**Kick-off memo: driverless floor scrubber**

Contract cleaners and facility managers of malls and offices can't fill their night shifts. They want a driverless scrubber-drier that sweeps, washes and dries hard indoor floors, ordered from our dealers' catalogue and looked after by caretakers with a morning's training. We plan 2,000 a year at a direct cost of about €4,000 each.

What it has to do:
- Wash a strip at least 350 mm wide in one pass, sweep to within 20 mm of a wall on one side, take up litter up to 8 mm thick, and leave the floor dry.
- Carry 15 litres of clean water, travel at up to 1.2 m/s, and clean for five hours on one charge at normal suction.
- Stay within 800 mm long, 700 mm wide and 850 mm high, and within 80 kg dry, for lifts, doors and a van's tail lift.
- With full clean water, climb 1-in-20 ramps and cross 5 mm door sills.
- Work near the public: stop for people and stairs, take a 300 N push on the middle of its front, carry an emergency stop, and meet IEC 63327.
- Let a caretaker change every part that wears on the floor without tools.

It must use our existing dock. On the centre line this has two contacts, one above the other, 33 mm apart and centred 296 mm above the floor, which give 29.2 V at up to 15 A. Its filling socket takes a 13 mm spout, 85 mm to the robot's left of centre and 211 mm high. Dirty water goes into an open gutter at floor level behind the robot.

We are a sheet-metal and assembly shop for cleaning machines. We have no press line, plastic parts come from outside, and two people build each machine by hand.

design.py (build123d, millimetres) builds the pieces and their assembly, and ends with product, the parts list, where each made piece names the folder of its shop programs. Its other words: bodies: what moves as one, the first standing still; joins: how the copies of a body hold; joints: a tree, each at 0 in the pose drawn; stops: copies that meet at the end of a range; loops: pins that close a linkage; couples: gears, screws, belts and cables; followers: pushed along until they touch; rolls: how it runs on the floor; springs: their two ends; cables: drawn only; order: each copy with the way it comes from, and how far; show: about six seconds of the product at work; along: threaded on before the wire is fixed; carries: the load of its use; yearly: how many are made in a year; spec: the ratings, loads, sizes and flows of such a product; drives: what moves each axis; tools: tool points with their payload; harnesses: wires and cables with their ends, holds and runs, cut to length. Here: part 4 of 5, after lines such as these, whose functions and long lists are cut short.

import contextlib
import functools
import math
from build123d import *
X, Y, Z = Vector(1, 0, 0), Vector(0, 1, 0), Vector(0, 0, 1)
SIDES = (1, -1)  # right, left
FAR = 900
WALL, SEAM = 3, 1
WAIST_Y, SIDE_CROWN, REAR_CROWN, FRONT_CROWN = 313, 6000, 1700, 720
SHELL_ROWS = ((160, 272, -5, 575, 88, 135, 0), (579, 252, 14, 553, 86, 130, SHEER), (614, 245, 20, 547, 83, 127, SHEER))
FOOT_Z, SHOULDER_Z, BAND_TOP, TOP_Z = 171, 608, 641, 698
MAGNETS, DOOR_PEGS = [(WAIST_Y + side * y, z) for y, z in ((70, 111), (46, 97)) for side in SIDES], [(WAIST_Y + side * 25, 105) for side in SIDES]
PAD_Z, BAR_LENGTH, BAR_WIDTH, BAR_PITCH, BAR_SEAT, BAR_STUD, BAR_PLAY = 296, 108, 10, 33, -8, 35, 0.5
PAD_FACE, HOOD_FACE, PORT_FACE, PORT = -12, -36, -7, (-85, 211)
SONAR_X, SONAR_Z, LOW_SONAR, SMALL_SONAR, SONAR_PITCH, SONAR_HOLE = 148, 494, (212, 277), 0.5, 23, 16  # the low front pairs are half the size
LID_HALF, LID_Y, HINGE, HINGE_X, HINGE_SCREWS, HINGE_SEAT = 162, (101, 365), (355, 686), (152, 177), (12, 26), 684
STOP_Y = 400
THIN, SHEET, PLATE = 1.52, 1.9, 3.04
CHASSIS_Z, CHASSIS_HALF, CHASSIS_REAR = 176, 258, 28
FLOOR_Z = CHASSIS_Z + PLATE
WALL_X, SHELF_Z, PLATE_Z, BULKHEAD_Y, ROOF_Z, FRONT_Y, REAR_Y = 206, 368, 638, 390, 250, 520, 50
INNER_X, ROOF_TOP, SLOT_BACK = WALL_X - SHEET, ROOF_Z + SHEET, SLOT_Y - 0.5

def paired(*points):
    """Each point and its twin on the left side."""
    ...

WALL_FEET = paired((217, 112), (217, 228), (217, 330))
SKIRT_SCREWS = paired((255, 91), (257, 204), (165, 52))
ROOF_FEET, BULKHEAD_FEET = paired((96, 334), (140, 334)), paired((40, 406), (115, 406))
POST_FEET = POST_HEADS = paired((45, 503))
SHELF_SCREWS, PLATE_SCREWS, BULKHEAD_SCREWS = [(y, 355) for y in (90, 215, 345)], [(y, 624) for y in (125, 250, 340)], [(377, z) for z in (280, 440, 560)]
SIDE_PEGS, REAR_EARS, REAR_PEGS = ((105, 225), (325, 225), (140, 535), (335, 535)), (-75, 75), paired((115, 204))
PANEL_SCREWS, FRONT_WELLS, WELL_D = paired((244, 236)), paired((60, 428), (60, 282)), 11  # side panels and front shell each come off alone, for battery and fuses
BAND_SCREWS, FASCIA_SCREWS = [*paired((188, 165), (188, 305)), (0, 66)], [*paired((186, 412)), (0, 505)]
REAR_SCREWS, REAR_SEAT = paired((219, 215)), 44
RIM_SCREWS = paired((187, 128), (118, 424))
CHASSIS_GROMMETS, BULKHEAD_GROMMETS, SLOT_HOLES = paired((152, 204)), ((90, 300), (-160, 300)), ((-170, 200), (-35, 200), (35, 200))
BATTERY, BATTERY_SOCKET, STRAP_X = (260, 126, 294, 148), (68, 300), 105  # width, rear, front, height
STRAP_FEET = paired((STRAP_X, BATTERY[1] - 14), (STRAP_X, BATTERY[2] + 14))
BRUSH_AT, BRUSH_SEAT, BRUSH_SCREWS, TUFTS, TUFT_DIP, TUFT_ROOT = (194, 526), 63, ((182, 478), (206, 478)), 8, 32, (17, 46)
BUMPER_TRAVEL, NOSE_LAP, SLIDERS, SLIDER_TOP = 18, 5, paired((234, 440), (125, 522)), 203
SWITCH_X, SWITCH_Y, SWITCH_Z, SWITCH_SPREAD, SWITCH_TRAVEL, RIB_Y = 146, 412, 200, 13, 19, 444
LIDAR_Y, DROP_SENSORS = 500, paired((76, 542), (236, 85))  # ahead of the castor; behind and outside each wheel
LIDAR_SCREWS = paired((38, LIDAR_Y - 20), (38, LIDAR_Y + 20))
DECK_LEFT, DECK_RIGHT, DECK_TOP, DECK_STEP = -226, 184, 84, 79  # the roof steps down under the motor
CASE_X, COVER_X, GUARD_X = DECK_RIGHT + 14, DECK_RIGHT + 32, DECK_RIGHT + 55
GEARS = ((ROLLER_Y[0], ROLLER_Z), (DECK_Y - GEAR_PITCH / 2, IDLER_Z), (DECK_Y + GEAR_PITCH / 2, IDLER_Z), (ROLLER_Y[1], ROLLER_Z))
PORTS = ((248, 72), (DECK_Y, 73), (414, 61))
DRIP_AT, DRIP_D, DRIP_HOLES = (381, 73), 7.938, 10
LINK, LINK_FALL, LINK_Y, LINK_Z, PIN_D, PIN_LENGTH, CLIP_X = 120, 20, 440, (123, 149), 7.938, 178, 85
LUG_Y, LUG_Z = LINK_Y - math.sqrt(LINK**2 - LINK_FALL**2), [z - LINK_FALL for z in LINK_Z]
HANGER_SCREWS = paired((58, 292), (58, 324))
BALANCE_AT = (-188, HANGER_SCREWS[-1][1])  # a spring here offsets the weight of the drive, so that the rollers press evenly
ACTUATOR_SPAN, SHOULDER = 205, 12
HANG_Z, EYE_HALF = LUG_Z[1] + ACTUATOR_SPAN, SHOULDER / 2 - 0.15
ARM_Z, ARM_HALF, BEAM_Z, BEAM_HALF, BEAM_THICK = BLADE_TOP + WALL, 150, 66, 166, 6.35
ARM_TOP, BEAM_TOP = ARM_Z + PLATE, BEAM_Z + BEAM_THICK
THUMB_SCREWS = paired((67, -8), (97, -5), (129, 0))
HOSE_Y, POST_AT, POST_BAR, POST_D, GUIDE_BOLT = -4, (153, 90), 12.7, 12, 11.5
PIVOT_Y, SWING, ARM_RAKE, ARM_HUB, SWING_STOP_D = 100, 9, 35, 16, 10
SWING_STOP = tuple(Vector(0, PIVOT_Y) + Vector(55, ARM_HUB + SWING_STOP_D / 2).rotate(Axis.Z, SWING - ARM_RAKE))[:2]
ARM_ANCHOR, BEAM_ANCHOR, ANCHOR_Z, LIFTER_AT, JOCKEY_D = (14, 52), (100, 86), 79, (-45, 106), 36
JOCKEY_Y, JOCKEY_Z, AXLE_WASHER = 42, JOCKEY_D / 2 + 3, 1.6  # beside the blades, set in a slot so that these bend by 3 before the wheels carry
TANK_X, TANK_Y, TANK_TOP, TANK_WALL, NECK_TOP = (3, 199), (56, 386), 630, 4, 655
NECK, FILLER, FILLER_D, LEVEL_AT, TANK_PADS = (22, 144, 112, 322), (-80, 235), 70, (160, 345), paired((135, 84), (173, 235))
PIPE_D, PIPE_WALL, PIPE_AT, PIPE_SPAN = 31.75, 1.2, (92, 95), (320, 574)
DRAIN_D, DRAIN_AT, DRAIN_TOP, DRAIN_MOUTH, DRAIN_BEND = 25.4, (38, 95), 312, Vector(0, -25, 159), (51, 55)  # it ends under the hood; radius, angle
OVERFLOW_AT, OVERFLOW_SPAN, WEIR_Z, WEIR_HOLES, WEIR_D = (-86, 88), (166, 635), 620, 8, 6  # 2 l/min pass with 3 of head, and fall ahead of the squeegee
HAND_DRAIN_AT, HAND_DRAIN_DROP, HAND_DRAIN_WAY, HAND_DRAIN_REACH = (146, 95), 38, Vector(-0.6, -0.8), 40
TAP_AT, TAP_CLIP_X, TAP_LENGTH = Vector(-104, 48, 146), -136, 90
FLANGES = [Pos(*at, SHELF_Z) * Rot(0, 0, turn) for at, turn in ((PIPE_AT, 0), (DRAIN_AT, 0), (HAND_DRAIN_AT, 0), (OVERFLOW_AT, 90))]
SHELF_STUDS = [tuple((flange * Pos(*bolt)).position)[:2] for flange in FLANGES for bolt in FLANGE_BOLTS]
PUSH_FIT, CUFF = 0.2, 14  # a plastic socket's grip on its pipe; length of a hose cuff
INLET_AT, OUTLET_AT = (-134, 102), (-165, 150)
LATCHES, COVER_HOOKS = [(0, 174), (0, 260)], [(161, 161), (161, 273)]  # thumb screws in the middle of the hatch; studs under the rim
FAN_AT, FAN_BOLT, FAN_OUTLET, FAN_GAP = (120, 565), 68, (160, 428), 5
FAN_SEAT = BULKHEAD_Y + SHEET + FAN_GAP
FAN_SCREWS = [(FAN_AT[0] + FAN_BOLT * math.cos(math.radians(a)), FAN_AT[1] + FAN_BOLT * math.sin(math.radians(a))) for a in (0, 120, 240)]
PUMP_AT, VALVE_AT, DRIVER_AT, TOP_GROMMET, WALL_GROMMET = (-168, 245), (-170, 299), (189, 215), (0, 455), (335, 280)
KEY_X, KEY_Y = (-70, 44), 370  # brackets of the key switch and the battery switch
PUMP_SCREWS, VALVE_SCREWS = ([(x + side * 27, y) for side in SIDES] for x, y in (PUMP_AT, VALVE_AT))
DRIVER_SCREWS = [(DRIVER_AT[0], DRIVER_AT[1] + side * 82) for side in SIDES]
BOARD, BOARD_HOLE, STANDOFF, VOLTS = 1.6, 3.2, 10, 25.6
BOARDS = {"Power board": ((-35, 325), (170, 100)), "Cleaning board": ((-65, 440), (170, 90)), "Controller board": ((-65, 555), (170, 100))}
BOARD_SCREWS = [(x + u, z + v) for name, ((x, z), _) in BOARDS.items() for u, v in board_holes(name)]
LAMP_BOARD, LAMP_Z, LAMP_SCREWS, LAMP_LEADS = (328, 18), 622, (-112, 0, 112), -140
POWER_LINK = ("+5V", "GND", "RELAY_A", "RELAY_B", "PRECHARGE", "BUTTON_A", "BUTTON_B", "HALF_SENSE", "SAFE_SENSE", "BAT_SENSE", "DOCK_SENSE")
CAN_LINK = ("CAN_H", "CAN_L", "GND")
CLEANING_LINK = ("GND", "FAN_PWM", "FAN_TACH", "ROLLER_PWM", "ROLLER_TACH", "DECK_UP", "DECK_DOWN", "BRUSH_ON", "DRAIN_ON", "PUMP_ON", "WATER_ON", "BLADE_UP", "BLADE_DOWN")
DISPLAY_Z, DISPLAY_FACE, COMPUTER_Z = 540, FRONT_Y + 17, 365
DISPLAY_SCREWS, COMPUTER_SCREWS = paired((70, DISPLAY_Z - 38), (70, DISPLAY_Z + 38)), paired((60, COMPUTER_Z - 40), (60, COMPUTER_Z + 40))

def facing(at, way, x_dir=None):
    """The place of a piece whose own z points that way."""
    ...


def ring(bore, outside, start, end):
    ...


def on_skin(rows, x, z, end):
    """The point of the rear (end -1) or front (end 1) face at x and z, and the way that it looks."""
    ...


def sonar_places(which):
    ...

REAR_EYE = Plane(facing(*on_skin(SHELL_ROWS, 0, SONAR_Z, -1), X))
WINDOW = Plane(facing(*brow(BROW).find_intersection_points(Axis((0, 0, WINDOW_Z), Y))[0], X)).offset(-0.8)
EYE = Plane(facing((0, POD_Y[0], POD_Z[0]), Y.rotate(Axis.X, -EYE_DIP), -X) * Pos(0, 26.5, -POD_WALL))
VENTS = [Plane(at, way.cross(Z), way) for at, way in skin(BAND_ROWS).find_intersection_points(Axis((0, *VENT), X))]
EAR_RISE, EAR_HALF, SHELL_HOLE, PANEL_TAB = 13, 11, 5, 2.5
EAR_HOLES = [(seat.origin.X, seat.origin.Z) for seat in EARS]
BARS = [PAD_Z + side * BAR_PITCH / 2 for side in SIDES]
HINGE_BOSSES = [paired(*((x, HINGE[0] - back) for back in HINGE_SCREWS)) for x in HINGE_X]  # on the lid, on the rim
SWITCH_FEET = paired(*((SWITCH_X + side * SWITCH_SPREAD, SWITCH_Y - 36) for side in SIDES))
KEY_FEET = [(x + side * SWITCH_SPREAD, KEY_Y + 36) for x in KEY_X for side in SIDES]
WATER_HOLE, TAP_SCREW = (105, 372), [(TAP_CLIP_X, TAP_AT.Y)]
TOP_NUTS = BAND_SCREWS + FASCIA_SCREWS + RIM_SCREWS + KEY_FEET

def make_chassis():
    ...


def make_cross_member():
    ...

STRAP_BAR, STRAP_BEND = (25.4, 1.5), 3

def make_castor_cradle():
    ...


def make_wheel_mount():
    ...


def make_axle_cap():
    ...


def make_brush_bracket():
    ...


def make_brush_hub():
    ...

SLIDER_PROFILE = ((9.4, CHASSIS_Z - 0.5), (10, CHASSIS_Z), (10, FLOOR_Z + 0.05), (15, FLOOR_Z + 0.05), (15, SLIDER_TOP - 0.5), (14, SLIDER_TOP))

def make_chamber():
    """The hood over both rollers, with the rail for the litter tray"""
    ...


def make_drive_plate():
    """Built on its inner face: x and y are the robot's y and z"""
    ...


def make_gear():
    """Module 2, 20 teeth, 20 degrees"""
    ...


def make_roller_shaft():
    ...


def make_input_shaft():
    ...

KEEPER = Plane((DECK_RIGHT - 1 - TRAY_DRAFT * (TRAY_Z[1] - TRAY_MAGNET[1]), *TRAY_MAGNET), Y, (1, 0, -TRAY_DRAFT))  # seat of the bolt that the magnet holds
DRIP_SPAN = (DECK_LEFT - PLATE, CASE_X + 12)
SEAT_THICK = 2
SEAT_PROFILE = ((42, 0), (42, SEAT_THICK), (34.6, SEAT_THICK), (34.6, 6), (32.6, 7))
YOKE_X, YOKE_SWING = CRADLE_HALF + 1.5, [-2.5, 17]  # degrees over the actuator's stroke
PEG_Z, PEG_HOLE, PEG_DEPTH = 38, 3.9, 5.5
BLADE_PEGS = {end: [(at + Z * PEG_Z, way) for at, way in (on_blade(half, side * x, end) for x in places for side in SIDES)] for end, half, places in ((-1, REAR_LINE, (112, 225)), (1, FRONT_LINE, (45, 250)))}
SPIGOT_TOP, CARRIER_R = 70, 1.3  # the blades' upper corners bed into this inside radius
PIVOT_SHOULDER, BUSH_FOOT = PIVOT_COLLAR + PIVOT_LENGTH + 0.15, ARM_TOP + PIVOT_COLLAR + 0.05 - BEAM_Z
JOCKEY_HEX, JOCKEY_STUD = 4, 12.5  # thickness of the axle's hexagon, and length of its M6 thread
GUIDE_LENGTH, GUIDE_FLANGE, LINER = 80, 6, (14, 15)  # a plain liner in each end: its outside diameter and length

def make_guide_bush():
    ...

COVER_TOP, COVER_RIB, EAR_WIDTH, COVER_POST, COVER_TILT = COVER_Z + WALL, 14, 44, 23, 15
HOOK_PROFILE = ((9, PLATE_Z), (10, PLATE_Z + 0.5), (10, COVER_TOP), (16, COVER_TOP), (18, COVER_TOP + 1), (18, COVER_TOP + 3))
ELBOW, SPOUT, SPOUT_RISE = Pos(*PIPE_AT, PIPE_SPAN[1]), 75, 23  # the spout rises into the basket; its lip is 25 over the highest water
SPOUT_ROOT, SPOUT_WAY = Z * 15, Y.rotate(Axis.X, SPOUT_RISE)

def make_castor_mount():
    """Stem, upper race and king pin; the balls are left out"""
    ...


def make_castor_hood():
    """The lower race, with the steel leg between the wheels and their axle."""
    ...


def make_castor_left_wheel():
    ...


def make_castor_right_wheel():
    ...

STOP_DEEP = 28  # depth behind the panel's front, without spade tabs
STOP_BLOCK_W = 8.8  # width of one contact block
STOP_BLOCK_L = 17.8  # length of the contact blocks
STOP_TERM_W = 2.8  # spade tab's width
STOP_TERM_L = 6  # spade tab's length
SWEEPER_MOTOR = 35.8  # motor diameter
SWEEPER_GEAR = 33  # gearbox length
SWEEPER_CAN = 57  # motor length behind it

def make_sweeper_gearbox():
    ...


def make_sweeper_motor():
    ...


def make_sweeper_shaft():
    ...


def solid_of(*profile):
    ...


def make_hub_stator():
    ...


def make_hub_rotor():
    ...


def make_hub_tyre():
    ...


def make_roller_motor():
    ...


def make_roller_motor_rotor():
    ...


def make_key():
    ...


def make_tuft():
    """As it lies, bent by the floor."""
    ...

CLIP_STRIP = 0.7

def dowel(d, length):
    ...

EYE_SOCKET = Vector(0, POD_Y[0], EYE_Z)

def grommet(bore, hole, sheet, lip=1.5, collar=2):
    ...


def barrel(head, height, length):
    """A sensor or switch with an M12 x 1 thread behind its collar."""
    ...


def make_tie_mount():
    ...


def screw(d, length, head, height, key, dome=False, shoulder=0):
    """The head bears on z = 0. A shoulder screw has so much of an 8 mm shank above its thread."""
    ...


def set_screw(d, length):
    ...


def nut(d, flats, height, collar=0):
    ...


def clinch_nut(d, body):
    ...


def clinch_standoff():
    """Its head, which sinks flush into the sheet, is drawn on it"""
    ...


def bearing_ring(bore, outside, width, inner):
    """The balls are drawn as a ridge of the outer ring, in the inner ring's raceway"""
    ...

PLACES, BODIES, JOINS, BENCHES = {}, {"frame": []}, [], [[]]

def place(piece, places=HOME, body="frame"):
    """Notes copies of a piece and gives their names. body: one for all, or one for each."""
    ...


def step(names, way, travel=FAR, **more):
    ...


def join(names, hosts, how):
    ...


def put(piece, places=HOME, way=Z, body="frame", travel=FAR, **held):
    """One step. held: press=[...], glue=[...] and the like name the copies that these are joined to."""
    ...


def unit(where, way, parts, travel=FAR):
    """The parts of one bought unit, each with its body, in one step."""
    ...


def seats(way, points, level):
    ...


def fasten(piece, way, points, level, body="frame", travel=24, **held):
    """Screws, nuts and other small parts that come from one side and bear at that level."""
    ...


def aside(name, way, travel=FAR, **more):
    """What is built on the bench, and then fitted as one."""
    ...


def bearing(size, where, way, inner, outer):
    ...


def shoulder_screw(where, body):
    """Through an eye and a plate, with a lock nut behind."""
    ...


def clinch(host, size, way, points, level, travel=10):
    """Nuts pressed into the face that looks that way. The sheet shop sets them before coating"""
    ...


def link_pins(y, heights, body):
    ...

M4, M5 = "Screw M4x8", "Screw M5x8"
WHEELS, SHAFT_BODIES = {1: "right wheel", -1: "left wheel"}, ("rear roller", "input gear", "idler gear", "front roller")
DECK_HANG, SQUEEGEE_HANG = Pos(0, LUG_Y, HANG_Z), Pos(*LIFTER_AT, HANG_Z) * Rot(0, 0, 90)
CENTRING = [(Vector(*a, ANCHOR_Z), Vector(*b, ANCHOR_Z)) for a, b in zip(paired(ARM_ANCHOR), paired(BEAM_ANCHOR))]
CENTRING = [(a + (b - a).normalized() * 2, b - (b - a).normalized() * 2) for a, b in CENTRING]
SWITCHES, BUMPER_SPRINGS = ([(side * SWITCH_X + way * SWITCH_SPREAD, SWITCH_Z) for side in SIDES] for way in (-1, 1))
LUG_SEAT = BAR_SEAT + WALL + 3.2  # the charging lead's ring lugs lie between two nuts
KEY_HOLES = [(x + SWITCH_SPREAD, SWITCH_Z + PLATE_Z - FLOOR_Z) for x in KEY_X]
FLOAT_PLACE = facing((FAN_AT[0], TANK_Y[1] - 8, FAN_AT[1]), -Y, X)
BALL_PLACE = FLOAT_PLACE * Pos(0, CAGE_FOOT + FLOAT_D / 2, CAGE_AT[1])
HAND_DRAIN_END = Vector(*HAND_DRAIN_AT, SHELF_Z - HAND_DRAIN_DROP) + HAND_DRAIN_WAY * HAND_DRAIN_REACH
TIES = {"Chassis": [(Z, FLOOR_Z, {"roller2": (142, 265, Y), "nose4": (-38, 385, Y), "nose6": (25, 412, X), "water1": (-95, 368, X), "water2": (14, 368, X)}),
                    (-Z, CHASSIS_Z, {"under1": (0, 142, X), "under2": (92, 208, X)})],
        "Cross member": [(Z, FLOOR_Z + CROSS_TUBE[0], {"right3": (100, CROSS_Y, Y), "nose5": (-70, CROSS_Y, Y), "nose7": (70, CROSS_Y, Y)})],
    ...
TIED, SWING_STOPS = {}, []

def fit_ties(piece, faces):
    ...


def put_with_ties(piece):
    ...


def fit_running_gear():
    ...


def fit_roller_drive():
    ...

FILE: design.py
def fit_deck():
    rollers, yokes = SHAFT_BODIES[::3], ("lower yoke", "upper yoke")
    fasten("Spring seat", -Z, [BALANCE_AT], CHASSIS_Z)
    fasten("Screw M5x12", -Z, [BALANCE_AT], CHASSIS_Z - SEAT_PROFILE[-1][1])
    with aside("deck", -Z):
        chamber = put("Chamber", body="deck")
        fit_roller_drive()
        bar = put("Drip bar", way=X, body="deck", glue=["Drive plate-1"])
        fasten("Drip plug", -X, [DRIP_AT], DRIP_SPAN[0], "deck", press=bar)
        fasten("Drip elbow", X, [DRIP_AT], DRIP_SPAN[1], "deck", press=bar)
        fasten("Plate dowel", -X, PORTS[1:], DECK_LEFT + 10, "deck", press=chamber)
        with aside("hanger", Z):
            put("Lift lug", body="deck", weld=put("Deck hanger", body="deck"))  # spot welds
        fasten("Screw M5x10", Z, HANGER_SCREWS, DECK_TOP + PLATE, "deck")
        fasten("Spring seat", Z, [BALANCE_AT], DECK_TOP, "deck")
        fasten("Screw M5x12", Z, [BALANCE_AT], DECK_TOP + SEAT_PROFILE[-1][1], "deck")
        fasten("Balance spring", Z, [BALANCE_AT], DECK_TOP + SEAT_THICK, "deck")
        put("Roller", [where * Pos(0, 0, DECK_LEFT + 5 - CASE_X) for where in PLACES["Roller shaft"]], -X, rollers)
        with aside("end plate", -X):
            put("End plate", body="deck")
            stubs = fasten("Idler stub", X, GEARS[::3], DECK_LEFT, "deck")
            fasten("Screw M4x12", -X, GEARS[::3], DECK_LEFT - PLATE, "deck")
            for where, stub, body in zip(PLACES["Idler stub"], stubs, rollers):
                inner, outer = bearing(6001, where * Pos(0, 0, 6), X, "deck", body)
                join([inner], [stub], "press")
                put("Idler cap", [where], X, body, press=[outer])
        with aside("latch", -X):
            wheel = put("Latch wheel", seats(X, PORTS[:1], DECK_LEFT - 2 * PLATE - 0.5), body="deck")
            put("Latch stud", PLACES["Latch wheel"], -X, "deck", press=wheel)  # the hardened kind, which clinches into stainless sheet
            fasten("Wave washer", X, PORTS[:1], DECK_LEFT - PLATE - 0.5, "deck")
        with aside("tray", -X):
            put("Litter tray", body="tray")
            put("Keeper bolt", [KEEPER.location], KEEPER.z_dir, "tray")
            put("Lock nut M6", [KEEPER.location * facing((0, 0, -2), -Z)], -KEEPER.z_dir, "tray", 12)
        for z, body in zip(LINK_Z, yokes):
            where = Pos(0, LINK_Y, z) * Rot(math.degrees(math.asin(LINK_FALL / LINK)), 0, 0)
            with aside(body, Z):
                yoke = put("Lift yoke", [where], body=body)
                for side in SIDES:
                    put("Link bush", [where * facing((side * YOKE_X, y, 0), X * side) for y in (0, -LINK)], X * -side, body, 10, press=yoke)
        unit(DECK_HANG, Z, {"Actuator body": "deck actuator", "Actuator rod": "deck rod"})
        link_pins(LUG_Y, LUG_Z, "deck")
    link_pins(LINK_Y, LINK_Z, "frame")


def fit_jockey_wheel(side):
    """The axle stays clamped in the slotted ear at its set height; a thumb screw frees the wheel."""
    axle, inward, seat = [(JOCKEY_Y, JOCKEY_Z)], X * -side, ARM_HALF - PLATE
    tip = seat - JOCKEY_HEX - SHOULDER
    fasten("Jockey axle", inward, axle, side * seat, "squeegee", 40)
    fasten("Axle washer", -inward, axle, side * ARM_HALF, "squeegee", 14)
    fasten("Lock nut M6", -inward, axle, side * (ARM_HALF + AXLE_WASHER), "squeegee", 12)
    fasten("Jockey wheel", inward, axle, side * (seat - JOCKEY_HEX - 0.15), WHEELS[side].replace("wheel", "jockey"), 35)
    fasten("Slider washer", inward, axle, side * tip, "squeegee", 35)
    fasten("Cover screw", inward, axle, side * (tip - 1.2), "squeegee", 35)


def fit_squeegee():
    pivot = [(0, PIVOT_Y)]
    with aside("carriage", -Z):
        put("Beam lug", body="carriage", weld=put("Squeegee beam", body="carriage"))
        put("Pivot bush", seats(Z, pivot, BEAM_Z), -Z, "carriage")
        fasten("Guide nut", Z, pivot, BEAM_TOP, "carriage", 40)
        fasten("Guide post", Z, paired(POST_AT), BEAM_TOP, "carriage")
        fasten("Screw M5x16", -Z, paired(POST_AT), BEAM_Z, "carriage")
        fasten("Stop sleeve", -Z, paired(SWING_STOP), BEAM_Z, "carriage")
        SWING_STOPS.extend(fasten("Cap screw M6x25", -Z, paired(SWING_STOP), BEAM_Z - 8, "carriage", 30))  # their heads stop the arm
        fasten("Lock nut M6", Z, paired(SWING_STOP), BEAM_TOP, "carriage")
        fasten("Short anchor", Z, paired(BEAM_ANCHOR), BEAM_TOP, "carriage")
        fasten("Lock nut M4", -Z, paired(BEAM_ANCHOR), BEAM_Z, "carriage")
        unit(SQUEEGEE_HANG, Z, {"Actuator body": "frame", "Actuator rod": "carriage"})
        shoulder_screw(*seats(-Y, [(LIFTER_AT[0], LUG_Z[1])], LIFTER_AT[1] - SHOULDER / 2), "carriage")
        with aside("arm", -Z):
            put("Squeegee arm", body="squeegee")
            fasten("Pivot pin", Z, pivot, ARM_TOP, "squeegee")
            fasten("Pivot nut", -Z, pivot, ARM_Z, "squeegee")
            fasten("Long anchor", Z, paired(ARM_ANCHOR), ARM_TOP, "squeegee")
            fasten("Lock nut M4", -Z, paired(ARM_ANCHOR), ARM_Z, "squeegee")
            for side in SIDES:
                fit_jockey_wheel(side)
        fasten("Pivot washer", Z, pivot, ARM_TOP + PIVOT_SHOULDER, "squeegee")
        fasten("Pivot nut", Z, pivot, ARM_TOP + PIVOT_SHOULDER + 2, "squeegee")
        put("Centring spring", [facing(a, b - a) for a, b in CENTRING], -Y, "carriage", 12)
        put("Down spring", seats(Z, paired(POST_AT), BEAM_TOP), Z, "carriage")
    with aside("squeegee", -Z):
        core = put("Squeegee core", body="squeegee")
        for end, blade in ((-1, "Rear blade"), (1, "Front blade")):
            for at, way in BLADE_PEGS[end]:
                put("Blade peg", [facing(at - way * PEG_DEPTH, way)], way, "squeegee", 20, press=core)
            put(blade, way=Y * end, body="squeegee")
        fasten("Hose cuff", Z, [(0, HOSE_Y)], SPIGOT_TOP - CUFF, "squeegee", press=put("Squeegee carrier", body="squeegee"))
    fasten("Thumb screw", Z, THUMB_SCREWS, ARM_Z + PLATE, "squeegee", 18)


def fit_skirt():
    clip = put("Tap clip", [facing((TAP_CLIP_X, TAP_AT.Y, TAP_AT.Z), -X, Z)], -Z)
    fasten(M4, -Z, TAP_SCREW, CHASSIS_Z - CLIP_STRIP)
    with aside("drain tap", -Z):  # it is pulled out from under the skirt, to a bucket or a floor drain
        where = [facing(TAP_AT, -X, Z)]
        put("Hose cuff", where, X, travel=20, press=put("Drain tap", where, clamp=clip))
    put("Skirt", way=-Y)
    fasten("Washer M4", Z, SKIRT_SCREWS, FLOOR_Z)
    fasten("Tapping screw 4.2x13", Z, SKIRT_SCREWS, FLOOR_Z + 0.8)


def fit_base():
    for side, switch, spring_at, body in zip(SIDES, SWITCHES, BUMPER_SPRINGS, ("right plunger", "left plunger")):
        with aside(body.replace("plunger", "switch"), Z):
            clinch(put("Switch bracket", [Pos(side * SWITCH_X, SWITCH_Y)]), 4, -Y, [spring_at], SWITCH_Y - SHEET)
            unit(*seats(-Y, [switch], SWITCH_Y - SHEET), -Y, {"Bumper switch": "frame", "Switch plunger": body})
            fasten("Sensor nut", Y, [switch], SWITCH_Y, travel=40)
    fasten(M4, Z, SWITCH_FEET, FLOOR_Z + SHEET)
    fasten("Cap screw M4x6", Y, BUMPER_SPRINGS, SWITCH_Y)
    fasten("Bumper spring", Y, BUMPER_SPRINGS, SWITCH_Y)
    for piece, points in (("Lidar", LIDAR_SCREWS), ("Pump", PUMP_SCREWS), ("Water valve", VALVE_SCREWS), ("Wheel driver", DRIVER_SCREWS)):
        put_with_ties(piece)
        fasten(M4, Z, points, FLOOR_Z + 3)
    put("Battery")  # it is changed through the right wall, with panel, wheel driver and straps off
    fasten("Tank pad", Z, paired((STRAP_X, BATTERY[1] + 22), (STRAP_X, BATTERY[2] - 22)), FLOOR_Z + BATTERY[3], glue=["Battery strap-1", "Battery strap-2"] * 2)  # laid with the adhesive upward
    put("Battery strap", [Pos(side * STRAP_X, 0) for side in SIDES])
    fasten(M5, Z, STRAP_FEET, FLOOR_Z + STRAP_BAR[1])
    put("Bumper slider", seats(Z, SLIDERS, 0), Z, "bumper")


def fit_nose():
    """After the wiring beneath it; four screws from below free it again."""
    put("Nose", way=[Z * 20, Y * FAR], body="bumper")
    fasten("Slider washer", -Z, SLIDERS, SLIDER_PROFILE[0][1], "bumper")
    fasten("Tapping screw 4.2x38", -Z, SLIDERS, SLIDER_PROFILE[0][1] - 1.2, "bumper", 42)


def on_both_walls(points):
    for side in SIDES:
        fasten("Screw M4x6", X * side, points, side * WALL_X)


def fit_wall(side, piece):
    with aside(piece.lower(), [X * side * 8, Z * FAR]):
        wall = put_with_ties(piece)
        fasten("Peg grommet", X * side, SIDE_PEGS, side * INNER_X, snap=wall)
        if side > 0:
            fasten("Slot grommet", X, [WALL_GROMMET], INNER_X, snap=wall)
    fasten(M5, Z, [at for at in WALL_FEET if at[0] * side > 0], FLOOR_Z + SHEET)


def fit_frame():
    with aside("roof", Z):
        roof = put("Slot roof")
        fasten("Slot grommet", Y, SLOT_HOLES, SLOT_BACK - SHEET, snap=roof)
        fit_ties("Slot roof", TIES["Slot roof"][1:])
        clinch(roof, 4, -Z, BULKHEAD_FEET + POST_FEET, ROOF_Z)
        clinch(roof, 4, -Y, PANEL_SCREWS, SLOT_BACK - SHEET)
    fasten(M4, Z, ROOF_FEET, FLOOR_Z + SHEET)
    fit_wall(1, "Right wall")
    with aside("shelf", [Z * 60, X * -3, Z * FAR]):
        shelf = put_with_ties("Tank shelf")
        put("Actuator bracket", [DECK_HANG, SQUEEGEE_HANG], -Z, weld=shelf)  # spot welds
        for side in SIDES:
            clinch(shelf, 4, X * -side, SHELF_SCREWS, side * (INNER_X - SHEET))
        put("Shelf stud", seats(-Z, SHELF_STUDS, SHELF_Z), press=shelf)
        with aside("standpipe", -Z):
            pipe = put("Suction pipe", [Pos(*PIPE_AT)])
            put("Pipe flange", FLANGES[:1], -Z, weld=pipe)
        with aside("overflow", -Z):
            put("Pipe flange", FLANGES[3:], -Z, weld=put("Overflow pipe", [Pos(*OVERFLOW_AT)]))
        valve, elbow = put("Drain valve", FLANGES[1:2], -Z), put("Drain elbow", FLANGES[2:3], -Z)
        fasten("Lock nut M4", -Z, SHELF_STUDS, SHELF_Z - SHEET - PLATE, travel=10)
        fasten("Hose cuff", -Z, [PIPE_AT], PIPE_SPAN[0] + CUFF, press=pipe)
        put("Hose cuff", [facing(HAND_DRAIN_END, -HAND_DRAIN_WAY)], HAND_DRAIN_WAY, travel=20, press=elbow)
        put("Drain pipe", way=-Z, press=valve)
    fit_wall(-1, "Left wall")
    on_both_walls(SHELF_SCREWS)
    for where in (DECK_HANG, SQUEEGEE_HANG):
        shoulder_screw(where * facing((-SHOULDER / 2, 0, 0), -X), "frame")


def fit_probe(at, tank_copy):
    put("Level probe", seats(Z, [at], TANK_TOP), press=put("Tank seal", seats(Z, [at], TANK_TOP - TANK_WALL), snap=tank_copy))


def fit_tanks():
    put("Tank bearer", glue=["Tank shelf-1"])
    with aside("recovery tank", Z):
        recovery = put("Recovery tank")
        floor_seals = put("Pipe seal", seats(Z, [PIPE_AT, DRAIN_AT, HAND_DRAIN_AT], SHELF_Z), -Z, snap=recovery)
        fan_seal = put("Pipe seal", seats(-Y, [FAN_AT], TANK_Y[1]), Y, snap=recovery)
        fit_probe(LEVEL_AT, recovery)
    join(["Suction pipe-1", "Drain valve-1", "Drain elbow-1"], floor_seals, "press")
    with aside("clean tank", Z):
        clean = put("Clean tank")
        for piece, at in (("Tank inlet", INLET_AT), ("Tank outlet", OUTLET_AT)):
            put(piece, seats(Z, [at], SHELF_Z), -Z, press=put("Tank seal", seats(Z, [at], SHELF_Z), -Z, snap=clean))
        fit_probe(paired(LEVEL_AT)[1], clean)
        overflow_seals = [put("Pipe seal", seats(Z, [OVERFLOW_AT], z), way, snap=clean)[0] for z, way in ((SHELF_Z, -Z), (TANK_TOP - TANK_WALL, Z))]
    join(overflow_seals, ["Overflow pipe-1"], "press")
    put("Water filter", seats(Z, [FILLER], SHELF_Z + TANK_WALL), rests=clean)  # its cord lifts it out through the filler, to be rinsed
    put("Elbow", [ELBOW], [Z * 11, Y * 70, Z * FAR], press=["Suction pipe-1"])
    with aside("bulkhead", Y):
        bulkhead = put_with_ties("Bulkhead")
        put("Standoff", seats(Y, BOARD_SCREWS, BULKHEAD_Y), -Y, press=bulkhead)
        clinch(bulkhead, 4, -Y, FAN_SCREWS, BULKHEAD_Y)
        for side in SIDES:
            clinch(bulkhead, 4, X * -side, BULKHEAD_SCREWS, side * (INNER_X - SHEET))
        fasten("Bulkhead grommet", Y, BULKHEAD_GROMMETS, BULKHEAD_Y, snap=bulkhead)
        for name, ((x, z), _) in BOARDS.items():
            put(name, [facing((x, BULKHEAD_Y + STANDOFF, z), Y, -X)], Y)
        fasten("Screw M3x8", Y, BOARD_SCREWS, BULKHEAD_Y + STANDOFF + BOARD)
        fasten("Fan gasket", Y, [FAN_AT], BULKHEAD_Y + SHEET)
        fasten("Fan spacer", Y, FAN_SCREWS, BULKHEAD_Y + SHEET)
        unit(facing((FAN_AT[0], FAN_SEAT, FAN_AT[1]), Y, -X), Y, {"Fan housing": "frame", "Fan impeller": "fan"})
        fasten("Screw M4x12", Y, FAN_SCREWS, FAN_SEAT + 3)
        liner = put("Silencer liner", [Pos(*FAN_OUTLET, ROOF_TOP)], -Z, glue=["Fan housing-1"])
        put("Silencer", PLACES["Silencer liner"], -Z, glue=liner)
    on_both_walls(BULKHEAD_SCREWS)
    fasten("Screw M4x6", Z, BULKHEAD_FEET, ROOF_TOP + SHEET, travel=10)
    float_parts = place("Float valve", [FLOAT_PLACE]) + place("Float ball", [BALL_PLACE], "float")
    step(float_parts, [Y * -103, X * -37, Z * FAR])
    join(float_parts[:1], fan_seal, "press")


def fit_top_frame():
    fit_ties("Slot roof", TIES["Slot roof"][:1])
    with aside("front post", Y):
        post = put_with_ties("Front post")
        clinch(post, 4, -Y, FRONT_WELLS, FRONT_Y - SHEET)
        clinch(post, 4, -Z, POST_HEADS, PLATE_Z - 2 * SHEET)
        put("Computer", way=-Y)
        fasten(M4, Y, COMPUTER_SCREWS, FRONT_Y)
        put("Display", way=Y)
        fasten(M4, -Y, DISPLAY_SCREWS, FRONT_Y - SHEET)
    fasten("Screw M4x6", Z, POST_FEET, ROOF_TOP + SHEET)
    fasten("Tank pad", Z, TANK_PADS, TANK_TOP, glue=["Top plate-1"])  # pads and gaskets are laid with the adhesive upward
    put("Neck gasket", glue=["Top plate-1"])
    fasten("Filler gasket", Z, [FILLER], TANK_TOP, travel=40, glue=["Top plate-1"])
    fasten("Overflow gasket", Z, [OVERFLOW_AT], TANK_TOP + 2)
    with aside("top plate", Z):
        plate = put_with_ties("Top plate")
        clinch(plate, 4, -Z, TOP_NUTS, PLATE_Z - SHEET)
        clinch(plate, 4, Y, EAR_HOLES, REAR_Y + SHEET)
        for side in SIDES:
            clinch(plate, 4, X * -side, PLATE_SCREWS, side * (INNER_X - SHEET))
        put("Standoff", seats(-Y, [(x, LAMP_Z) for x in LAMP_SCREWS], REAR_Y + SHEET), Y, travel=20, press=plate)
        fasten("Top grommet", Z, [TOP_GROMMET], PLATE_Z - SHEET, snap=plate)  # its collar keeps spilt water from the boards
        put("Spill kerb", glue=plate)
        put("Switch bracket", [Pos(x, KEY_Y, PLATE_Z - FLOOR_Z) * Rot(0, 0, 180) for x in KEY_X])
        fasten("Screw M4x6", Z, KEY_FEET, PLATE_Z + SHEET)
        for piece, hole in zip(("Key switch", "Battery switch"), KEY_HOLES):
            fasten(piece, -Y, [hole], KEY_Y)
        fasten("Sensor nut", Y, KEY_HOLES, KEY_Y + SHEET)
        fasten("Cover stud", Z, COVER_HOOKS, 0)
        fasten(M4, -Z, COVER_HOOKS, PLATE_Z - SHEET)
        put("Tie rod", seats(Z, LATCHES, 0), -Z)
        fasten("Cover post", Z, LATCHES, PLATE_Z)
        fasten("Nut M4", -Z, LATCHES, PLATE_Z - SHEET, travel=FAR)
    on_both_walls(PLATE_SCREWS)
    fasten("Screw M4x6", Z, POST_HEADS, PLATE_Z)
    put("Lock nut M4", seats(-Z, LATCHES, SHELF_Z - SHEET), [Z * -23, X * -FAR])
    put("Strainer basket", way=[SPOUT_WAY * 45, Z * FAR], rests=["Recovery tank-1"])
    washers = fasten("Retaining washer", Z, LATCHES, PLATE_Z + COVER_POST)
    hook = [COVER_HOOKS[0][0] - HOOK_PROFILE[3][0] / 2, COVER_HOOKS[0][1], COVER_TOP]
    with aside("tank cover", [X.rotate(Axis.Y, COVER_TILT) * -16, Z * FAR], turn={"at": hook, "axis": list(Y), "angle": COVER_TILT}):  # hooked in aslant, then swung down
        put("Tank gasket", way=-Z, glue=put("Tank cover"))
    join(washers, fasten("Cover screw", Z, LATCHES, COVER_TOP), "press")
    fasten("Filler cap", Z, [FILLER], NECK_TOP, press=["Clean tank-1"])


def fit_sonars(which, shell, piece="Sonar"):
    for where in sonar_places(which):
        put(piece, [where], Plane(where).z_dir, glue=shell)  # bedded in sealant


def fit_shells():
    with aside("rear shell", -Y):
        shell = put("Rear shell")
        fit_sonars("rear", shell)
        put("Camera", [REAR_EYE.location], REAR_EYE.z_dir, glue=shell)
        bars = fasten("Charging bar", -Y, [(0, z) for z in BARS], BAR_SEAT)
        studs = paired(*((BAR_STUD, z) for z in BARS))
        put("Bar stud", seats(Y, studs, BAR_SEAT - THIN), -Y, press=bars)
        fasten("Nut M4", Y, studs, BAR_SEAT + WALL)
        fasten("Nut M4", Y, studs[::2], LUG_SEAT + 0.8)
        fasten("Port gasket", -Y, [PORT], PORT_FACE)
        fasten("Fill port", -Y, [PORT], PORT_FACE - 1.6)  # squeezes its gasket by a fifth
        fasten("Check valve", Y, [PORT], PORT_FACE + WALL)  # on thread tape
    fasten(M4, -Y, EAR_HOLES, REAR_Y - WALL, travel=60)
    fasten("Tapping screw 4.2x13", Y, REAR_SCREWS, REAR_SEAT + SHEET, travel=16)
    put("Lamp board", seats(-Y, [(0, LAMP_Z)], REAR_Y + SHEET - STANDOFF), -Y)
    fasten("Screw M3x8", -Y, [(x, LAMP_Z) for x in LAMP_SCREWS], REAR_Y + SHEET - STANDOFF - BOARD)
    with aside("band", Z):
        band = put("Band")
        put("Diffuser", way=Y, travel=60, glue=band)
        for vent in VENTS:
            put("Vent plug", [vent.location], vent.z_dir, snap=band)
    with aside("fascia", Z):
        fascia = put("Fascia")
        fit_sonars("high", fascia)
        put("Screen surround", way=-Y, glue=fascia)
        with aside("camera pod", Y):
            pod = put("Camera pod", glue=fascia)  # bedded in sealant
            put("Depth camera", [EYE.location], -Y, glue=pod)
    fasten(M4, Z, BAND_SCREWS + FASCIA_SCREWS, BAND_TOP)
    with aside("rim", Z):
        rim = put("Rim")
        put("Top camera", [WINDOW.location], WINDOW.z_dir, glue=rim)
        put("Rear window", [WINDOW.location], WINDOW.z_dir, glue=rim)
        put("Lid", body="lid")
        for side in SIDES:
            leaf, base = (Pos(side * x, *HINGE) for x in HINGE_X)
            step(place("Hinge base", [base]) + place("Hinge leaf", [leaf], "lid") + place("Hinge pin", seats(X, [HINGE], side * sum(HINGE_X) / 2)), -Z)
        for points, body in zip(HINGE_BOSSES, ("lid", "frame")):
            fasten("Tapping screw 3.5x9.5", -Z, points, HINGE_SEAT - 2, body)
    fasten(M4, Z, RIM_SCREWS, PLATE_Z + WALL, travel=70)
    with aside("top panel", Z):
        put("Top panel", glue=rim)
        where = Pos(0, STOP_Y, TOP_Z)
        unit(where, Z, {"Stop body": "frame", "Stop head": "stop button"})
        put("Stop nut", [where], -Z)
        put("Stop contacts", [where], -Z)
    fasten("Top plug", Z, RIM_SCREWS, TOP_Z, press=["Top panel-1"])
    for side, piece in zip(SIDES, ("Right panel", "Left panel")):
        put(piece, way=X * side)
    fasten(M4, Y, PANEL_SCREWS, SLOT_BACK + PANEL_TAB)
    with aside("front shell", [Vector(0, 14, -7), Vector(0, 10, -10), Y * FAR]):
        shell = put("Front shell")
        fit_sonars("low", shell, "Small sonar")
    fasten(M4, Y, FRONT_WELLS, FRONT_Y + WALL, travel=60)
    put("Front plug", [facing(on_skin(SHELL_ROWS, x, z, 1)[0], Y) for x, z in FRONT_WELLS], Y, press=shell)
    for turn, body in ((0, "right door"), (180, "left door")):
        where = Pos(0, WAIST_Y) * Rot(0, 0, turn) * Pos(0, -WAIST_Y)
        out = Plane(where).x_dir
        with aside(body, out):
            put("Magnet", [where * seat for seat in seats(X, MAGNETS, CHASSIS_HALF)], -out, body, glue=put("Door", [where], body=body))


for stage in (fit_running_gear, fit_deck, fit_skirt, fit_squeegee, fit_base, fit_frame, fit_tanks, fit_top_frame, fit_nose, fit_shells):
    stage()

# ---------------------------------------------------------------- wiring and hoses
HARNESSES = []
POWER, CLEANING, CONTROLLER = (name + "-1" for name in BOARDS)
COLOURS = ("black", "brown", "orange", "yellow", "green", "blue", "violet", "grey", "white", "pink", "brown", "orange", "yellow")


def plug(board, number, **more):
    return {"board": board, "ref": f"J{number}", **more}


def end(copy, by, at, out, row=None, **more):
    return {"on": copy, "by": by, "at": list(at), "out": list(out), **({"row": list(row)} if row else {}), **more}


def tail(piece, number, x, z, way=-1):
    """The lead that leaves a sensor along its own axis."""
    where = Plane(PLACES[piece][number - 1])
    return end(f"{piece}-{number}", "lead", where.from_local_coords((x, 0, z)), where.z_dir * way)


def socket(piece, number, x, z, pins):
    """Sensors in the shells are plugged, so that each shell comes off."""
    return {**tail(piece, number, x, z), "by": f"JST GH {pins}", "row": list(Plane(PLACES[piece][number - 1]).x_dir), "keyed": REACH}


def sonar(number, piece="Sonar", size=1):
    return socket(piece, number, size * SONAR_PITCH / 2, -14, 3)


def on_driver(by, y, **more):
    return end("Wheel driver-1", by, (DRIVER_AT[0] - 3, y, FLOOR_Z + 97), Z, Y, **more)


def on_computer(by, z):
    return end("Computer-1", by, (-70, FRONT_Y - 18, z), -X, Z)


def usb_port(x):
    return end("Computer-1", "USB-A", (x, FRONT_Y - 20, COMPUTER_Z + 50), Z, X, keyed="any port will do")


def usb(source, host="usb"):
    return {"kind": "USB cable", "d": 3.5, "from": source, "to": host, "amps": 0.6}


def fork(at, way):
    return {"at": list(at), "along": list(way)}


def through(grommet, x, z):
    """Two points that lead a run from the boards through one of the bulkhead's grommets."""
    u, v = BULKHEAD_GROMMETS[grommet]
    return [[u + x, BULKHEAD_Y + y, v + z] for y in (12, -10)]


def pair(nets, source, pins, load, size, amps, load_pins=(1, 2)):
    return [[net, f"{source}.{a}", f"{load}.{b}", f"{size} {colour}", amps] for net, a, b, colour in zip(nets, pins, load_pins, ("red", "black"))]


def sensor_wires(name, first):
    return [[net, f"ctl.{first + k}", f"{name}.{k + 1}", "AWG26 " + colour, 0.03] for k, (net, colour) in enumerate((("+5V", "red"), ("GND", "black"), (name.upper(), "yellow")))]


def one_to_one(nets, size):
    return [[net, f"a.{k}", f"b.{k}", f"{size} " + {"+5V": "red", "GND": "black"}.get(net, colour), 0.8 if net in ("+5V", "GND") else 0.01] for k, (net, colour) in enumerate(zip(nets, COLOURS), 1)]


def motor_wires(name, size, amps):
    return pair((name, "GND"), "a", (1, 2), "b", size + " silicone", amps) + [[f"{name}_{signal}", f"a.{k}", f"b.{k}", "AWG22 silicone " + colour, 0.01] for k, signal, colour in ((3, "PWM", "blue"), (4, "TACH", "yellow"))]


CAN_CABLE = {"kind": "3x0.14 twisted cable", "d": 3.7, "from": "a", "to": "b", "cores": [[net, str(k), str(k), colour, 0.05] for k, (net, colour) in enumerate(zip(CAN_LINK, ("white", "brown", "green")), 1)]}


def harness(name, after, ends, *runs, forks=None, rise=7, cover=None, **content):
    """rise: the bundle's middle above the feet of its tie mounts."""
    holds = dict(forks or {})
    for stop in (stop for run in runs for stop in run if isinstance(stop, str) and stop in TIED):
        copy, seat = TIED[stop]
        holds[stop] = {"tie": copy, "at": list(seat.origin + seat.z_dir * rise), "along": list(seat.x_dir)}
    HARNESSES.append({"name": name, "after": after, "ends": ends, "holds": holds, "runs": [{"via": run, "cover": cover} if cover else run for run in runs], **content})


def hose(name, after, d, source, sink, *run):
    harness(name, after, {"a": end(source[0], "fitting", *source[1:]), "b": end(sink[0], "fitting", *sink[1:])}, ["a", *run, "b"], rise=7.6, cables=[{"kind": f"PU hose {d}x{d - 2}", "d": d, "from": "a", "to": "b"}])


FRAMED, CLOSED, REACH = "@front post", "@rear shell", "its lead reaches no other socket"
harness("Battery lead", FRAMED, {"a": plug(POWER, 1), "b": end("Battery-1", "Mega-Fit 2x2", (BATTERY_SOCKET[0], BATTERY[2] + 4, BATTERY_SOCKET[1]), Y, X)},
        ["a", 205, [60, 456, 293], *through(0, -8, -7), "b"], cover="braid", wires=[wire for pins in ((1, 3), (2, 4)) for wire in pair(("BAT", "GND"), "a", pins, "b", "AWG12 silicone", 14, pins)])
harness("Drive supply", FRAMED, {"a": plug(POWER, 3, keyed=REACH), "b": on_driver("XT60", 275, keyed=REACH)},
        ["a", 335, [62, 460, 330], *through(0, 5, -9), [150, 325, 322], [182, 282, 312], "b"], wires=pair(("WHEELS", "GND"), "a", (2, 1), "b", "AWG12 silicone", 12, (2, 1)))
harness("Cleaning supply", FRAMED, {"a": plug(POWER, 4, keyed=REACH), "b": plug(CLEANING, 1, keyed=REACH)},
        ["a", 95, [-24, 457, 385], "b"], wires=pair(("CLEAN", "GND"), "a", (2, 1), "b", "AWG12 silicone", 15, (2, 1)))
harness("Charging lead", CLOSED, {"a": plug(POWER, 2, keyed="black housing"), **{pole: end(f"Bar stud-{k}", "ring M4", (BAR_STUD, LUG_SEAT, z), X, Y) for pole, k, z in zip(("plus", "minus"), (1, 3), BARS)}},
        ["a", 355, [10, 466, 325], *through(0, -8, 8), "dock1", 115, [175, 235, 356], "dock2", 135, [194, 150, 310], "dock3", 150, [170, 45, 290], "bars", 60, "plus"], ["bars", 60, "minus"], forks={"bars": fork((95, 22, PAD_Z), X)}, rise=7.5,
        wires=[["DOCK", "a.2", "plus.1", "AWG12 silicone red", 15], ["GND", "a.1", "minus.1", "AWG12 silicone black", 15]])
HUB_CORES = [*((phase, colour + " 1.0 mm2", 6) for phase, colour in zip("UVW", ("yellow", "green", "blue"))),
             *((net, colour, 0.1) for net, colour in zip(("ENC_5V", "ENC_GND", "ENC_A", "ENC_B", "HALL_U", "HALL_V", "HALL_W"), ("red", "black", "white", "grey", "orange", "brown", "violet")))]
for k, side, y, way in ((1, 1, 243, (230, [108, 152, 98], [122, 192, 130], [156, 210, 175], "wheel1", 230, [160, 205, 290], [170, 222, 318])),
                        (2, -1, 165, (175, [-90, 142, 105], "under1", 260, [85, 165, 150], [135, 190, 150], [156, 198, 178], "wheel2", 225, [160, 200, 290], [170, 185, 318]))):
    harness(WHEELS[side].capitalize() + " cable", FRAMED, {"a": tail("Hub stator", k, 0, -62), "b": on_driver("Mini-Fit 2x5", y, keyed=REACH)}, ["a", *way, "b"], rise=8,
            cables=[{"kind": "10x0.14 motor cable", "d": 6.5, "from": "a", "to": "b", "cores": [[f"{net}{k}", str(pin), str(pin), colour, amps] for pin, (net, colour, amps) in enumerate(HUB_CORES, 1)]}])
harness("Drive bus", FRAMED, {"a": plug(CONTROLLER, 3), "b": on_driver("JST PH 3", 204)},
        ["a", 180, [35, 432, 490], "bus1", 255, [95, 418, 335], *through(0, 9, 8), "bus2", 160, [190, 225, 320], "b"], cables=[CAN_CABLE])
harness("Battery bus", FRAMED, {"a": end("Wheel driver-1", "JST GH 3", (DRIVER_AT[0] - 3, DRIVER_AT[1] + 75, 215), Y, Z), "b": end("Battery-1", "JST GH 3", (BATTERY_SOCKET[0], BATTERY[2], 215), Y, Z)},
        ["a", 170, [130, 338, 215], "b"], cables=[CAN_CABLE])
harness("Fan lead", FRAMED, {"a": plug(CLEANING, 2), "b": end("Fan housing-1", "lead", (FAN_AT[0] - 35, FAN_SEAT + 72, FAN_AT[1]), -X)}, ["a", 155, [25, 460, 510], "b"], cover="braid", wires=motor_wires("FAN", "AWG16", 7.8))
harness("Roller lead", FRAMED, {"a": plug(CLEANING, 3), "b": tail("Roller motor", 1, 0, -100)},
        ["a", 120, [40, 440, 425], "roller1", 315, [80, 420, 335], *through(0, 0, 11), [135, 320, 260], "roller2", 160, [142, 225, 205], [144, 205, 178], [125, 208, 152], "under2", 145, [55, 212, 158], [42, 245, 125], "b"],
        cover="braid", rise=7.5, wires=motor_wires("ROLLER", "AWG18", 4.9))
BRUSH_TABS = {str(k): [BRUSH_AT[0] + side * SWEEPER_MOTOR * 0.33, BRUSH_AT[1], BRUSH_SEAT + SWEEPER_GEAR + SWEEPER_CAN + 6] for k, side in enumerate(SIDES, 1)}
harness("Right loads", FRAMED, {"a": plug(CLEANING, 4, keyed="red housing"), "lift": end("Actuator body-1", "lead", (16, LUG_Y, HANG_Z - 24), X), "drain": end("Drain valve-1", "lead", (DRAIN_AT[0] - 36, DRAIN_AT[1] + 20, SHELF_Z - 32), Y),
                                "brush": end("Sweeper motor-1", "solder", (*BRUSH_AT, BRUSH_TABS["1"][2]), Z, pins=BRUSH_TABS)},
        ["a", 255, [-20, 475, 402], [50, 440, 385], "right1", 165, [108, 412, 325], *through(0, 11, -1), [85, 362, 325], "right2", 95, [35, 350, 325], "lift"],
        ["right2", 130, [35, 360, 305], "right5", 185, [37, 335, 208], [35, 348, 200], "right3", 150, [122, 483, 203], [170, 500, 200], [191, 523, 185], "brush"], ["right2", 200, [32, 366, 340], [50, 300, 350], "right4", 125, [15, 155, 342], "drain"],
        cover="braid", wires=pair(("DECK_A", "DECK_B"), "a", (1, 2), "lift", "AWG22 flex", 0.6) + pair(("AUX", "BRUSH_LOW"), "a", (3, 4), "brush", "AWG22", 0.8) + pair(("AUX", "DRAIN_LOW"), "a", (5, 6), "drain", "AWG22", 0.2))
harness("Left loads", FRAMED, {"a": plug(CLEANING, 5, keyed="blue housing"), "pump": end("Pump-1", "lead", (PUMP_AT[0] - 19, PUMP_AT[1], FLOOR_Z + 50), -X), "valve": end("Water valve-1", "lead", (VALVE_AT[0] - 14, VALVE_AT[1], FLOOR_Z + 50), -X),
                               "lift": end("Actuator body-2", "lead", (LIFTER_AT[0] - 16, LIFTER_AT[1], HANG_Z - 24), -X)},
        ["a", 85, [-135, 425, 390], "left1", 150, [-152, 412, 325], *through(1, 5, 10), "left2", 125, [-198, 262, 260], "pump"], ["left2", 95, [-194, 298, 262], "valve"], ["left2", 165, [-170, 255, 335], "left3", 180, [-139, 140, 335], [-125, 110, 312], "lift"],
        cover="braid", wires=pair(("AUX", "PUMP_LOW"), "a", (1, 2), "pump", "AWG22", 0.4) + pair(("AUX", "WATER_LOW"), "a", (3, 4), "valve", "AWG22", 0.2) + pair(("BLADE_A", "BLADE_B"), "a", (6, 7), "lift", "AWG22", 0.6))
harness("Nose sensors", FRAMED, {"ctl": plug(CONTROLLER, 7, fitted_in_place=True), **{f"drop{k}": tail("Drop sensor", k, 0, 14, 1) for k in (1, 2)}, **{f"bump{k}": tail("Bumper switch", k, 0, 12, 1) for k in (1, 2)}},
        ["ctl", 90, [-158, 425, 515], "nose1", 130, "nose2", 175, [-168, 412, 325], *through(1, -7, 8), [-130, 368, 285], "nose3", 185, [-60, 350, 268], [-42, 328, 220], [-37, 348, 198], "nose4", 145, [-110, 392, 200], "bump2"],
        ["nose4", 90, "nose5", 95, [-74, 522, 207], "drop2"], ["nose4", 80, "nose6", 130, [105, 388, 196], "bump1"], ["nose6", 80, "nose7", 95, [74, 522, 207], "drop1"],
        cover="braid", wires=sensor_wires("drop1", 1) + sensor_wires("drop2", 4) + pair(("BUMP1", "GND"), "ctl", (7, 8), "bump1", "AWG26", 0.01) + pair(("BUMP2", "GND"), "ctl", (9, 10), "bump2", "AWG26", 0.01))
harness("Lidar cable", FRAMED, {"a": on_computer("JST GH 4", COMPUTER_Z - 30), "b": end("Lidar-1", "lead", (0, LIDAR_Y - 30, FLOOR_Z + 26), -Y)},
        ["a", 145, [-125, 495, 310], "lidar1", 190, *through(1, 2, -9), [-140, 342, 265], "lidar2", 235, [-48, 322, 222], [-32, 348, 203], [-18, 395, 205], "b"],
        cables=[{"kind": "4x0.14 twisted cable", "d": 3.9, "from": "a", "to": "b", "cores": [["LIDAR_" + net, str(k), str(k), colour, 0.25] for k, (net, colour) in enumerate(zip(("12V", "GND", "TX", "RX"), ("red", "black", "white", "green")), 1)]}])
harness("Power link", FRAMED, {"a": plug(POWER, 6), "b": plug(CONTROLLER, 1)}, ["a", 190, [-105, 442, 440], "b"], cover="sleeve", wires=one_to_one(POWER_LINK, "AWG24"))
harness("Cleaning link", FRAMED, {"a": plug(CLEANING, 6), "b": plug(CONTROLLER, 2)}, ["a", 70, [-90, 432, 495], "b"], wires=one_to_one(CLEANING_LINK, "AWG26"))
harness("Computer supply", FRAMED, {"a": plug(POWER, 5), "b": on_computer("Micro-Fit 2x1", COMPUTER_Z)}, ["a", 115, [-100, 470, 365], "b"], cover="twisted", wires=pair(("+12V", "GND"), "a", (1, 2), "b", "AWG18", 3.5))
harness("Computer bus", FRAMED, {"a": plug(CONTROLLER, 4), "b": on_computer("JST GH 3", COMPUTER_Z + 30)}, ["a", 235, [-65, 452, 485], [-120, 490, 416], "b"], cables=[CAN_CABLE])
harness("Display cable", FRAMED, {"display": end("Display-1", "USB-C", (0, FRONT_Y, DISPLAY_Z), -Y, X), "usb": usb_port(0)}, ["display", 125, [0, 476, 510], "usb"], cables=[usb("display")])
harness("Rear sensors", CLOSED, {"ctl": plug(CONTROLLER, 6), "usb": usb_port(-48), "sonar1": sonar(1), "sonar2": sonar(2), "camera": socket("Camera", 1, 0, -12, 4), "lamps": plug("Lamp board-1", 1, out=list(Y)),
                                 **{f"drop{k}": tail("Drop sensor", k, 0, 14, 1) for k in (3, 4)}},
        ["ctl", 95, [-168, 428, 550], "rear1", 95, "rear2", 110, [-205, 405, 385], "rear3", 125, "rear4", 125, "rear5", 150, [-214, 58, 372], [-190, 42, 363], "rear6", 100, "rear7", 180, [-10, 46, 385], [-3, 48, 460], "camera"], ["rear2", 240, [-150, 450, 485], [-70, 495, 475], "usb"],
        ["rear7", 135, "rear8", 180, [135, 45, 440], "sonar1"], ["rear6", 175, [-110, 45, 420], "sonar2"], ["rear6", 310, [-105, 48, 400], [-150, 49, 560], "lamps"],
        ["rear8", 200, [185, 44, 356], [214, 64, 335], "rear9", 105, "drop3"], ["rear5", 110, "rear10", 105, "drop4"], rise=7.5,
        cover="braid", wires=sensor_wires("sonar1", 1) + sensor_wires("sonar2", 4) + pair(("+5V", "LAMP_LOW"), "ctl", (7, 8), "lamps", "AWG24", 0.3) + sensor_wires("drop3", 9) + sensor_wires("drop4", 12),
        cables=[usb("camera")])
harness("Front sensors", "@top plate", {"ctl": plug(CONTROLLER, 5), **{f"sonar{k + 2}": sonar(k, "Small sonar", SMALL_SONAR) for k in (1, 2)}, "sonar5": sonar(3), "sonar6": sonar(4)},
        ["ctl", 145, [25, 470, 610], "front1", 95, "front2", 270, [82, 500, 425], [88, 485, 300], "front3", 175, [140, 485, 268], "sonar3"], ["front3", 155, "front4", 170, [-140, 485, 268], "sonar4"],
        ["front1", 155, [90, 500, 615], "sonar5"], ["front1", 235, [10, 502, 622], [-90, 500, 618], "sonar6"], cover="braid", wires=[wire for k in range(4) for wire in sensor_wires(f"sonar{k + 3}", 3 * k + 1)])
harness("Depth camera cable", "@fascia", {"camera": end("Depth camera-1", "JST GH 4", EYE_SOCKET, -Y, X, keyed=REACH), "usb": usb_port(24)}, ["camera", 220, [0, 516, 614], [12, 490, 580], "usb"], cables=[usb("camera")])
STOP_TABS = {str(k): [x * STOP_BLOCK_W / 2, STOP_Y + y * (STOP_BLOCK_L / 2 - 0.8 * STOP_TERM_W), TOP_Z - STOP_DEEP - STOP_TERM_L] for k, (x, y) in enumerate(((1, 1), (1, -1), (-1, 1), (-1, -1)), 1)}
harness("Top loom", "@top plate", {"power": plug(POWER, 7), "ctl": plug(CONTROLLER, 8), "usb": usb_port(-24), "key": tail("Key switch", 1, 0, -18), "camera": socket("Top camera", 1, 0, -12, 4),
                                   "stop": end("Stop contacts-1", "spade 2.8", (0, STOP_Y, STOP_TABS["1"][2]), -Z, pins=STOP_TABS),
                                   **{f"level{k}": end(f"Level probe-{k}", "lead", (x, y + 11, TANK_TOP + 15), Y) for k, (x, y) in enumerate(paired(LEVEL_AT), 1)}},
        ["power", 240, [-120, 450, 400], [-62, 500, 455], "top1", 67, "top2", 95, [-25, 480, 592], "hatch", 100, [0, 448, 650], [0, 428, 657], "stop"], ["top1", 64, "usb"], ["hatch", 120, [-45, 440, 585], "ctl"],
        ["hatch", 130, [8, 458, 650], [30, 464, 661], "top3", 105, [142, 452, 646], "top9", 65, "level1"], ["hatch", 130, [-8, 459, 650], [-32, 465, 662], "top5", 120, [-104, 450, 655], [-65, 415, 659], "key"],
        ["top5", 100, [-135, 454, 646], "top10", 65, "level2"], ["top10", 145, [-133, 345, 655], "top6", 105, "top7", 130, [-122, 126, 646], "top8", 130, [-8, 88, 656], "camera"], forks={"hatch": fork((*TOP_GROMMET, 612), Z)},
        cover="braid", rise=8, wires=sensor_wires("level1", 1) + sensor_wires("level2", 4) + pair(("FUSED", "KEYED"), "power", (1, 2), "key", "AWG22", 2.4)
        + pair(("KEYED", "STOP_A"), "power", (3, 4), "stop", "AWG22", 0.05) + pair(("KEYED", "STOP_B"), "power", (5, 6), "stop", "AWG22", 0.05, (3, 4)), cables=[usb("camera")])
harness("Battery switch lead", "@top plate", {"a": tail("Battery switch", 1, 0, -18), "b": end("Battery-1", "JST GH 2", (BATTERY_SOCKET[0], BATTERY[2], 258), Y, Z)},
        ["a", 150, [85, 412, 659], [135, 388, 660], "pack1", 105, [212, 372, 630], "pack2", 190, "pack3", 290, [228, 345, 305], [205, *WALL_GROMMET], [120, 340, 268], "b"],
        cables=[{"kind": "2x0.14 cable", "d": 3.4, "from": "a", "to": "b", "cores": [["PACK_ON", "1", "1", "brown", 0.01], ["PACK_RETURN", "2", "2", "white", 0.01]]}])
hose("Fill hose", CLOSED, 8, ("Check valve-1", (PORT[0], PORT_FACE + WALL + 34, PORT[1]), Y), ("Tank inlet-1", (*INLET_AT, SHELF_Z - 24), -Z), 185, [-112, 66, 245])
hose("Filter hose", FRAMED, 6, ("Tank outlet-1", (*OUTLET_AT, SHELF_Z - 24), -Z), ("Pump-1", (PUMP_AT[0], PUMP_AT[1] - 21, FLOOR_Z + 73), -Y), 140)
hose("Pump hose", FRAMED, 6, ("Pump-1", (*PUMP_AT, FLOOR_Z + 84), Z), ("Water valve-1", (*VALVE_AT, FLOOR_Z + 58), Z), 120, [-169, 272, 294])
hose("Drip hose", FRAMED, 6, ("Water valve-1", (VALVE_AT[0], VALVE_AT[1] + 17, SLOT_HOLES[0][1]), Y), ("Drip elbow-1", (DRIP_SPAN[1] + 5, DRIP_AT[0], DRIP_AT[1] + 18), Z),
     115, [-168, 350, 200], "water1", 120, [-40, 366, 206], "water2", 290, [80, 370, 197], [105, 372, 177], [150, 376, 150], [200, 380, 130])


def copies(name, piece):
    return [where * piece for where in PLACES[name]]


if __name__ == "__main__":
    assembly = Compound(children=[
        *copies("Chassis", make_chassis()),  # Chassis
        *copies("Cross member", make_cross_member()),  # Cross member
        *copies("Tie mount", make_tie_mount()),  # Tie mount
        *copies("Clinch nut M4", clinch_nut(4, 7.9)),  # Clinch nut M4
        *copies("Clinch nut M5", clinch_nut(5, 8.7)),  # Clinch nut M5
        *copies("Battery post", clinch_standoff()),  # Battery post
        *copies("Floor grommet", grommet(17, 22, PLATE)),  # Floor grommet
        *copies("Chassis grommet", grommet(29, 34, PLATE)),  # Chassis grommet
        *copies("Rear grommet", grommet(9, 13, PLATE, 0.8)),  # Rear grommet
        *copies("Guide bush", make_guide_bush()),  # Guide bush
        *copies("Guide liner", ring(POST_D + 0.06, LINER[0] + 0.04, 0, LINER[1])),  # Guide liner
        *copies("Guide nut", nut(20, 30, 10)),  # Guide nut
        *copies("Wheel mount", make_wheel_mount()),  # Wheel mount
        *copies("Cap screw M8x20", screw(8, 20, 13, 8, 6)),  # Cap screw M8x20
        *copies("Hub stator", make_hub_stator()),  # Hub stator
        *copies("Hub rotor", make_hub_rotor()),  # Hub rotor
        *copies("Hub tyre", make_hub_tyre()),  # Hub tyre
        *copies("Axle cap", make_axle_cap()),  # Axle cap
        *copies("Cap screw M6x25", screw(6, 25, 10, 6, 5)),  # Cap screw M6x25
        *copies("Castor cradle", make_castor_cradle()),  # Castor cradle
        *copies("Castor mount", make_castor_mount()),  # Castor mount
        *copies("Castor hood", make_castor_hood()),  # Castor hood
        *copies("Castor left wheel", make_castor_left_wheel()),  # Castor left wheel
        *copies("Castor right wheel", make_castor_right_wheel()),  # Castor right wheel
        *copies("Castor nut", nut(10, 16, 8.4, 3)),  # Castor nut
        *copies("Screw M5x8", screw(5, 8, 9.5, 2.75, 3, dome=True)),  # Screw M5x8
        *copies("Brush bracket", make_brush_bracket()),  # Brush bracket
        *copies("Sweeper gearbox", make_sweeper_gearbox()),  # Sweeper gearbox
        *copies("Sweeper motor", make_sweeper_motor()),  # Sweeper motor
        *copies("Sweeper shaft", make_sweeper_shaft()),  # Sweeper shaft
        *copies("Screw M3x8", screw(3, 8, 5.7, 1.65, 2, dome=True)),  # Screw M3x8
        *copies("Screw M4x8", screw(4, 8, 7.6, 2.2, 2.5, dome=True)),  # Screw M4x8
        *copies("Brush hub", make_brush_hub()),  # Brush hub
        *copies("Tuft", make_tuft()),  # Tuft
        *copies("Brush screw", solid_of((0, -12), (3, -12), (3, 0), (8, 0), (8, 4), (16, 4, 1.5), (16, 14, 2), (0, 14))),  # Brush screw
        *copies("Set screw M4", set_screw(4, 10)),  # Set screw M4
        *copies("Drop sensor", barrel(17, 14, 25)),  # Drop sensor
        *copies("Sensor nut", nut(12, 18, 6)),  # Sensor nut
        *copies("Chamber", make_chamber()),  # Chamber
        *copies("Drive plate", make_drive_plate()),  # Drive plate
        *copies("Lip seal", ring(12, 22, 0, 5)),  # Lip seal
        *copies("Tray magnet", ring(0, 15, 0, 3)),  # Tray magnet
        *copies("Cap screw M5x20", screw(5, 20, 8.5, 5, 4)),  # Cap screw M5x20
        *copies("Roller motor", make_roller_motor()),  # Roller motor
        *copies("Roller motor rotor", make_roller_motor_rotor()),  # Roller motor rotor
        *copies("Washer M4", ring(4.3, 9, 0, 0.8)),  # Washer M4
        *copies("Cap screw M4x20", screw(4, 20, 7, 4, 3)),  # Cap screw M4x20
        *copies("Bearing 6001 inner", bearing_ring(12, 28, 8, True)),  # Bearing 6001 inner
        *copies("Bearing 6001 outer", bearing_ring(12, 28, 8, False)),  # Bearing 6001 outer
        *copies("Roller shaft", make_roller_shaft()),  # Roller shaft
        *copies("Key", make_key()),  # Key
        *copies("Gear", make_gear()),  # Gear
        *copies("Bearing 698 inner", bearing_ring(8, 19, 6, True)),  # Bearing 698 inner
        *copies("Bearing 698 outer", bearing_ring(8, 19, 6, False)),  # Bearing 698 outer
        *copies("Dowel", dowel(4, 24)),  # Dowel
        *copies("Input shaft", make_input_shaft()),  # Input shaft
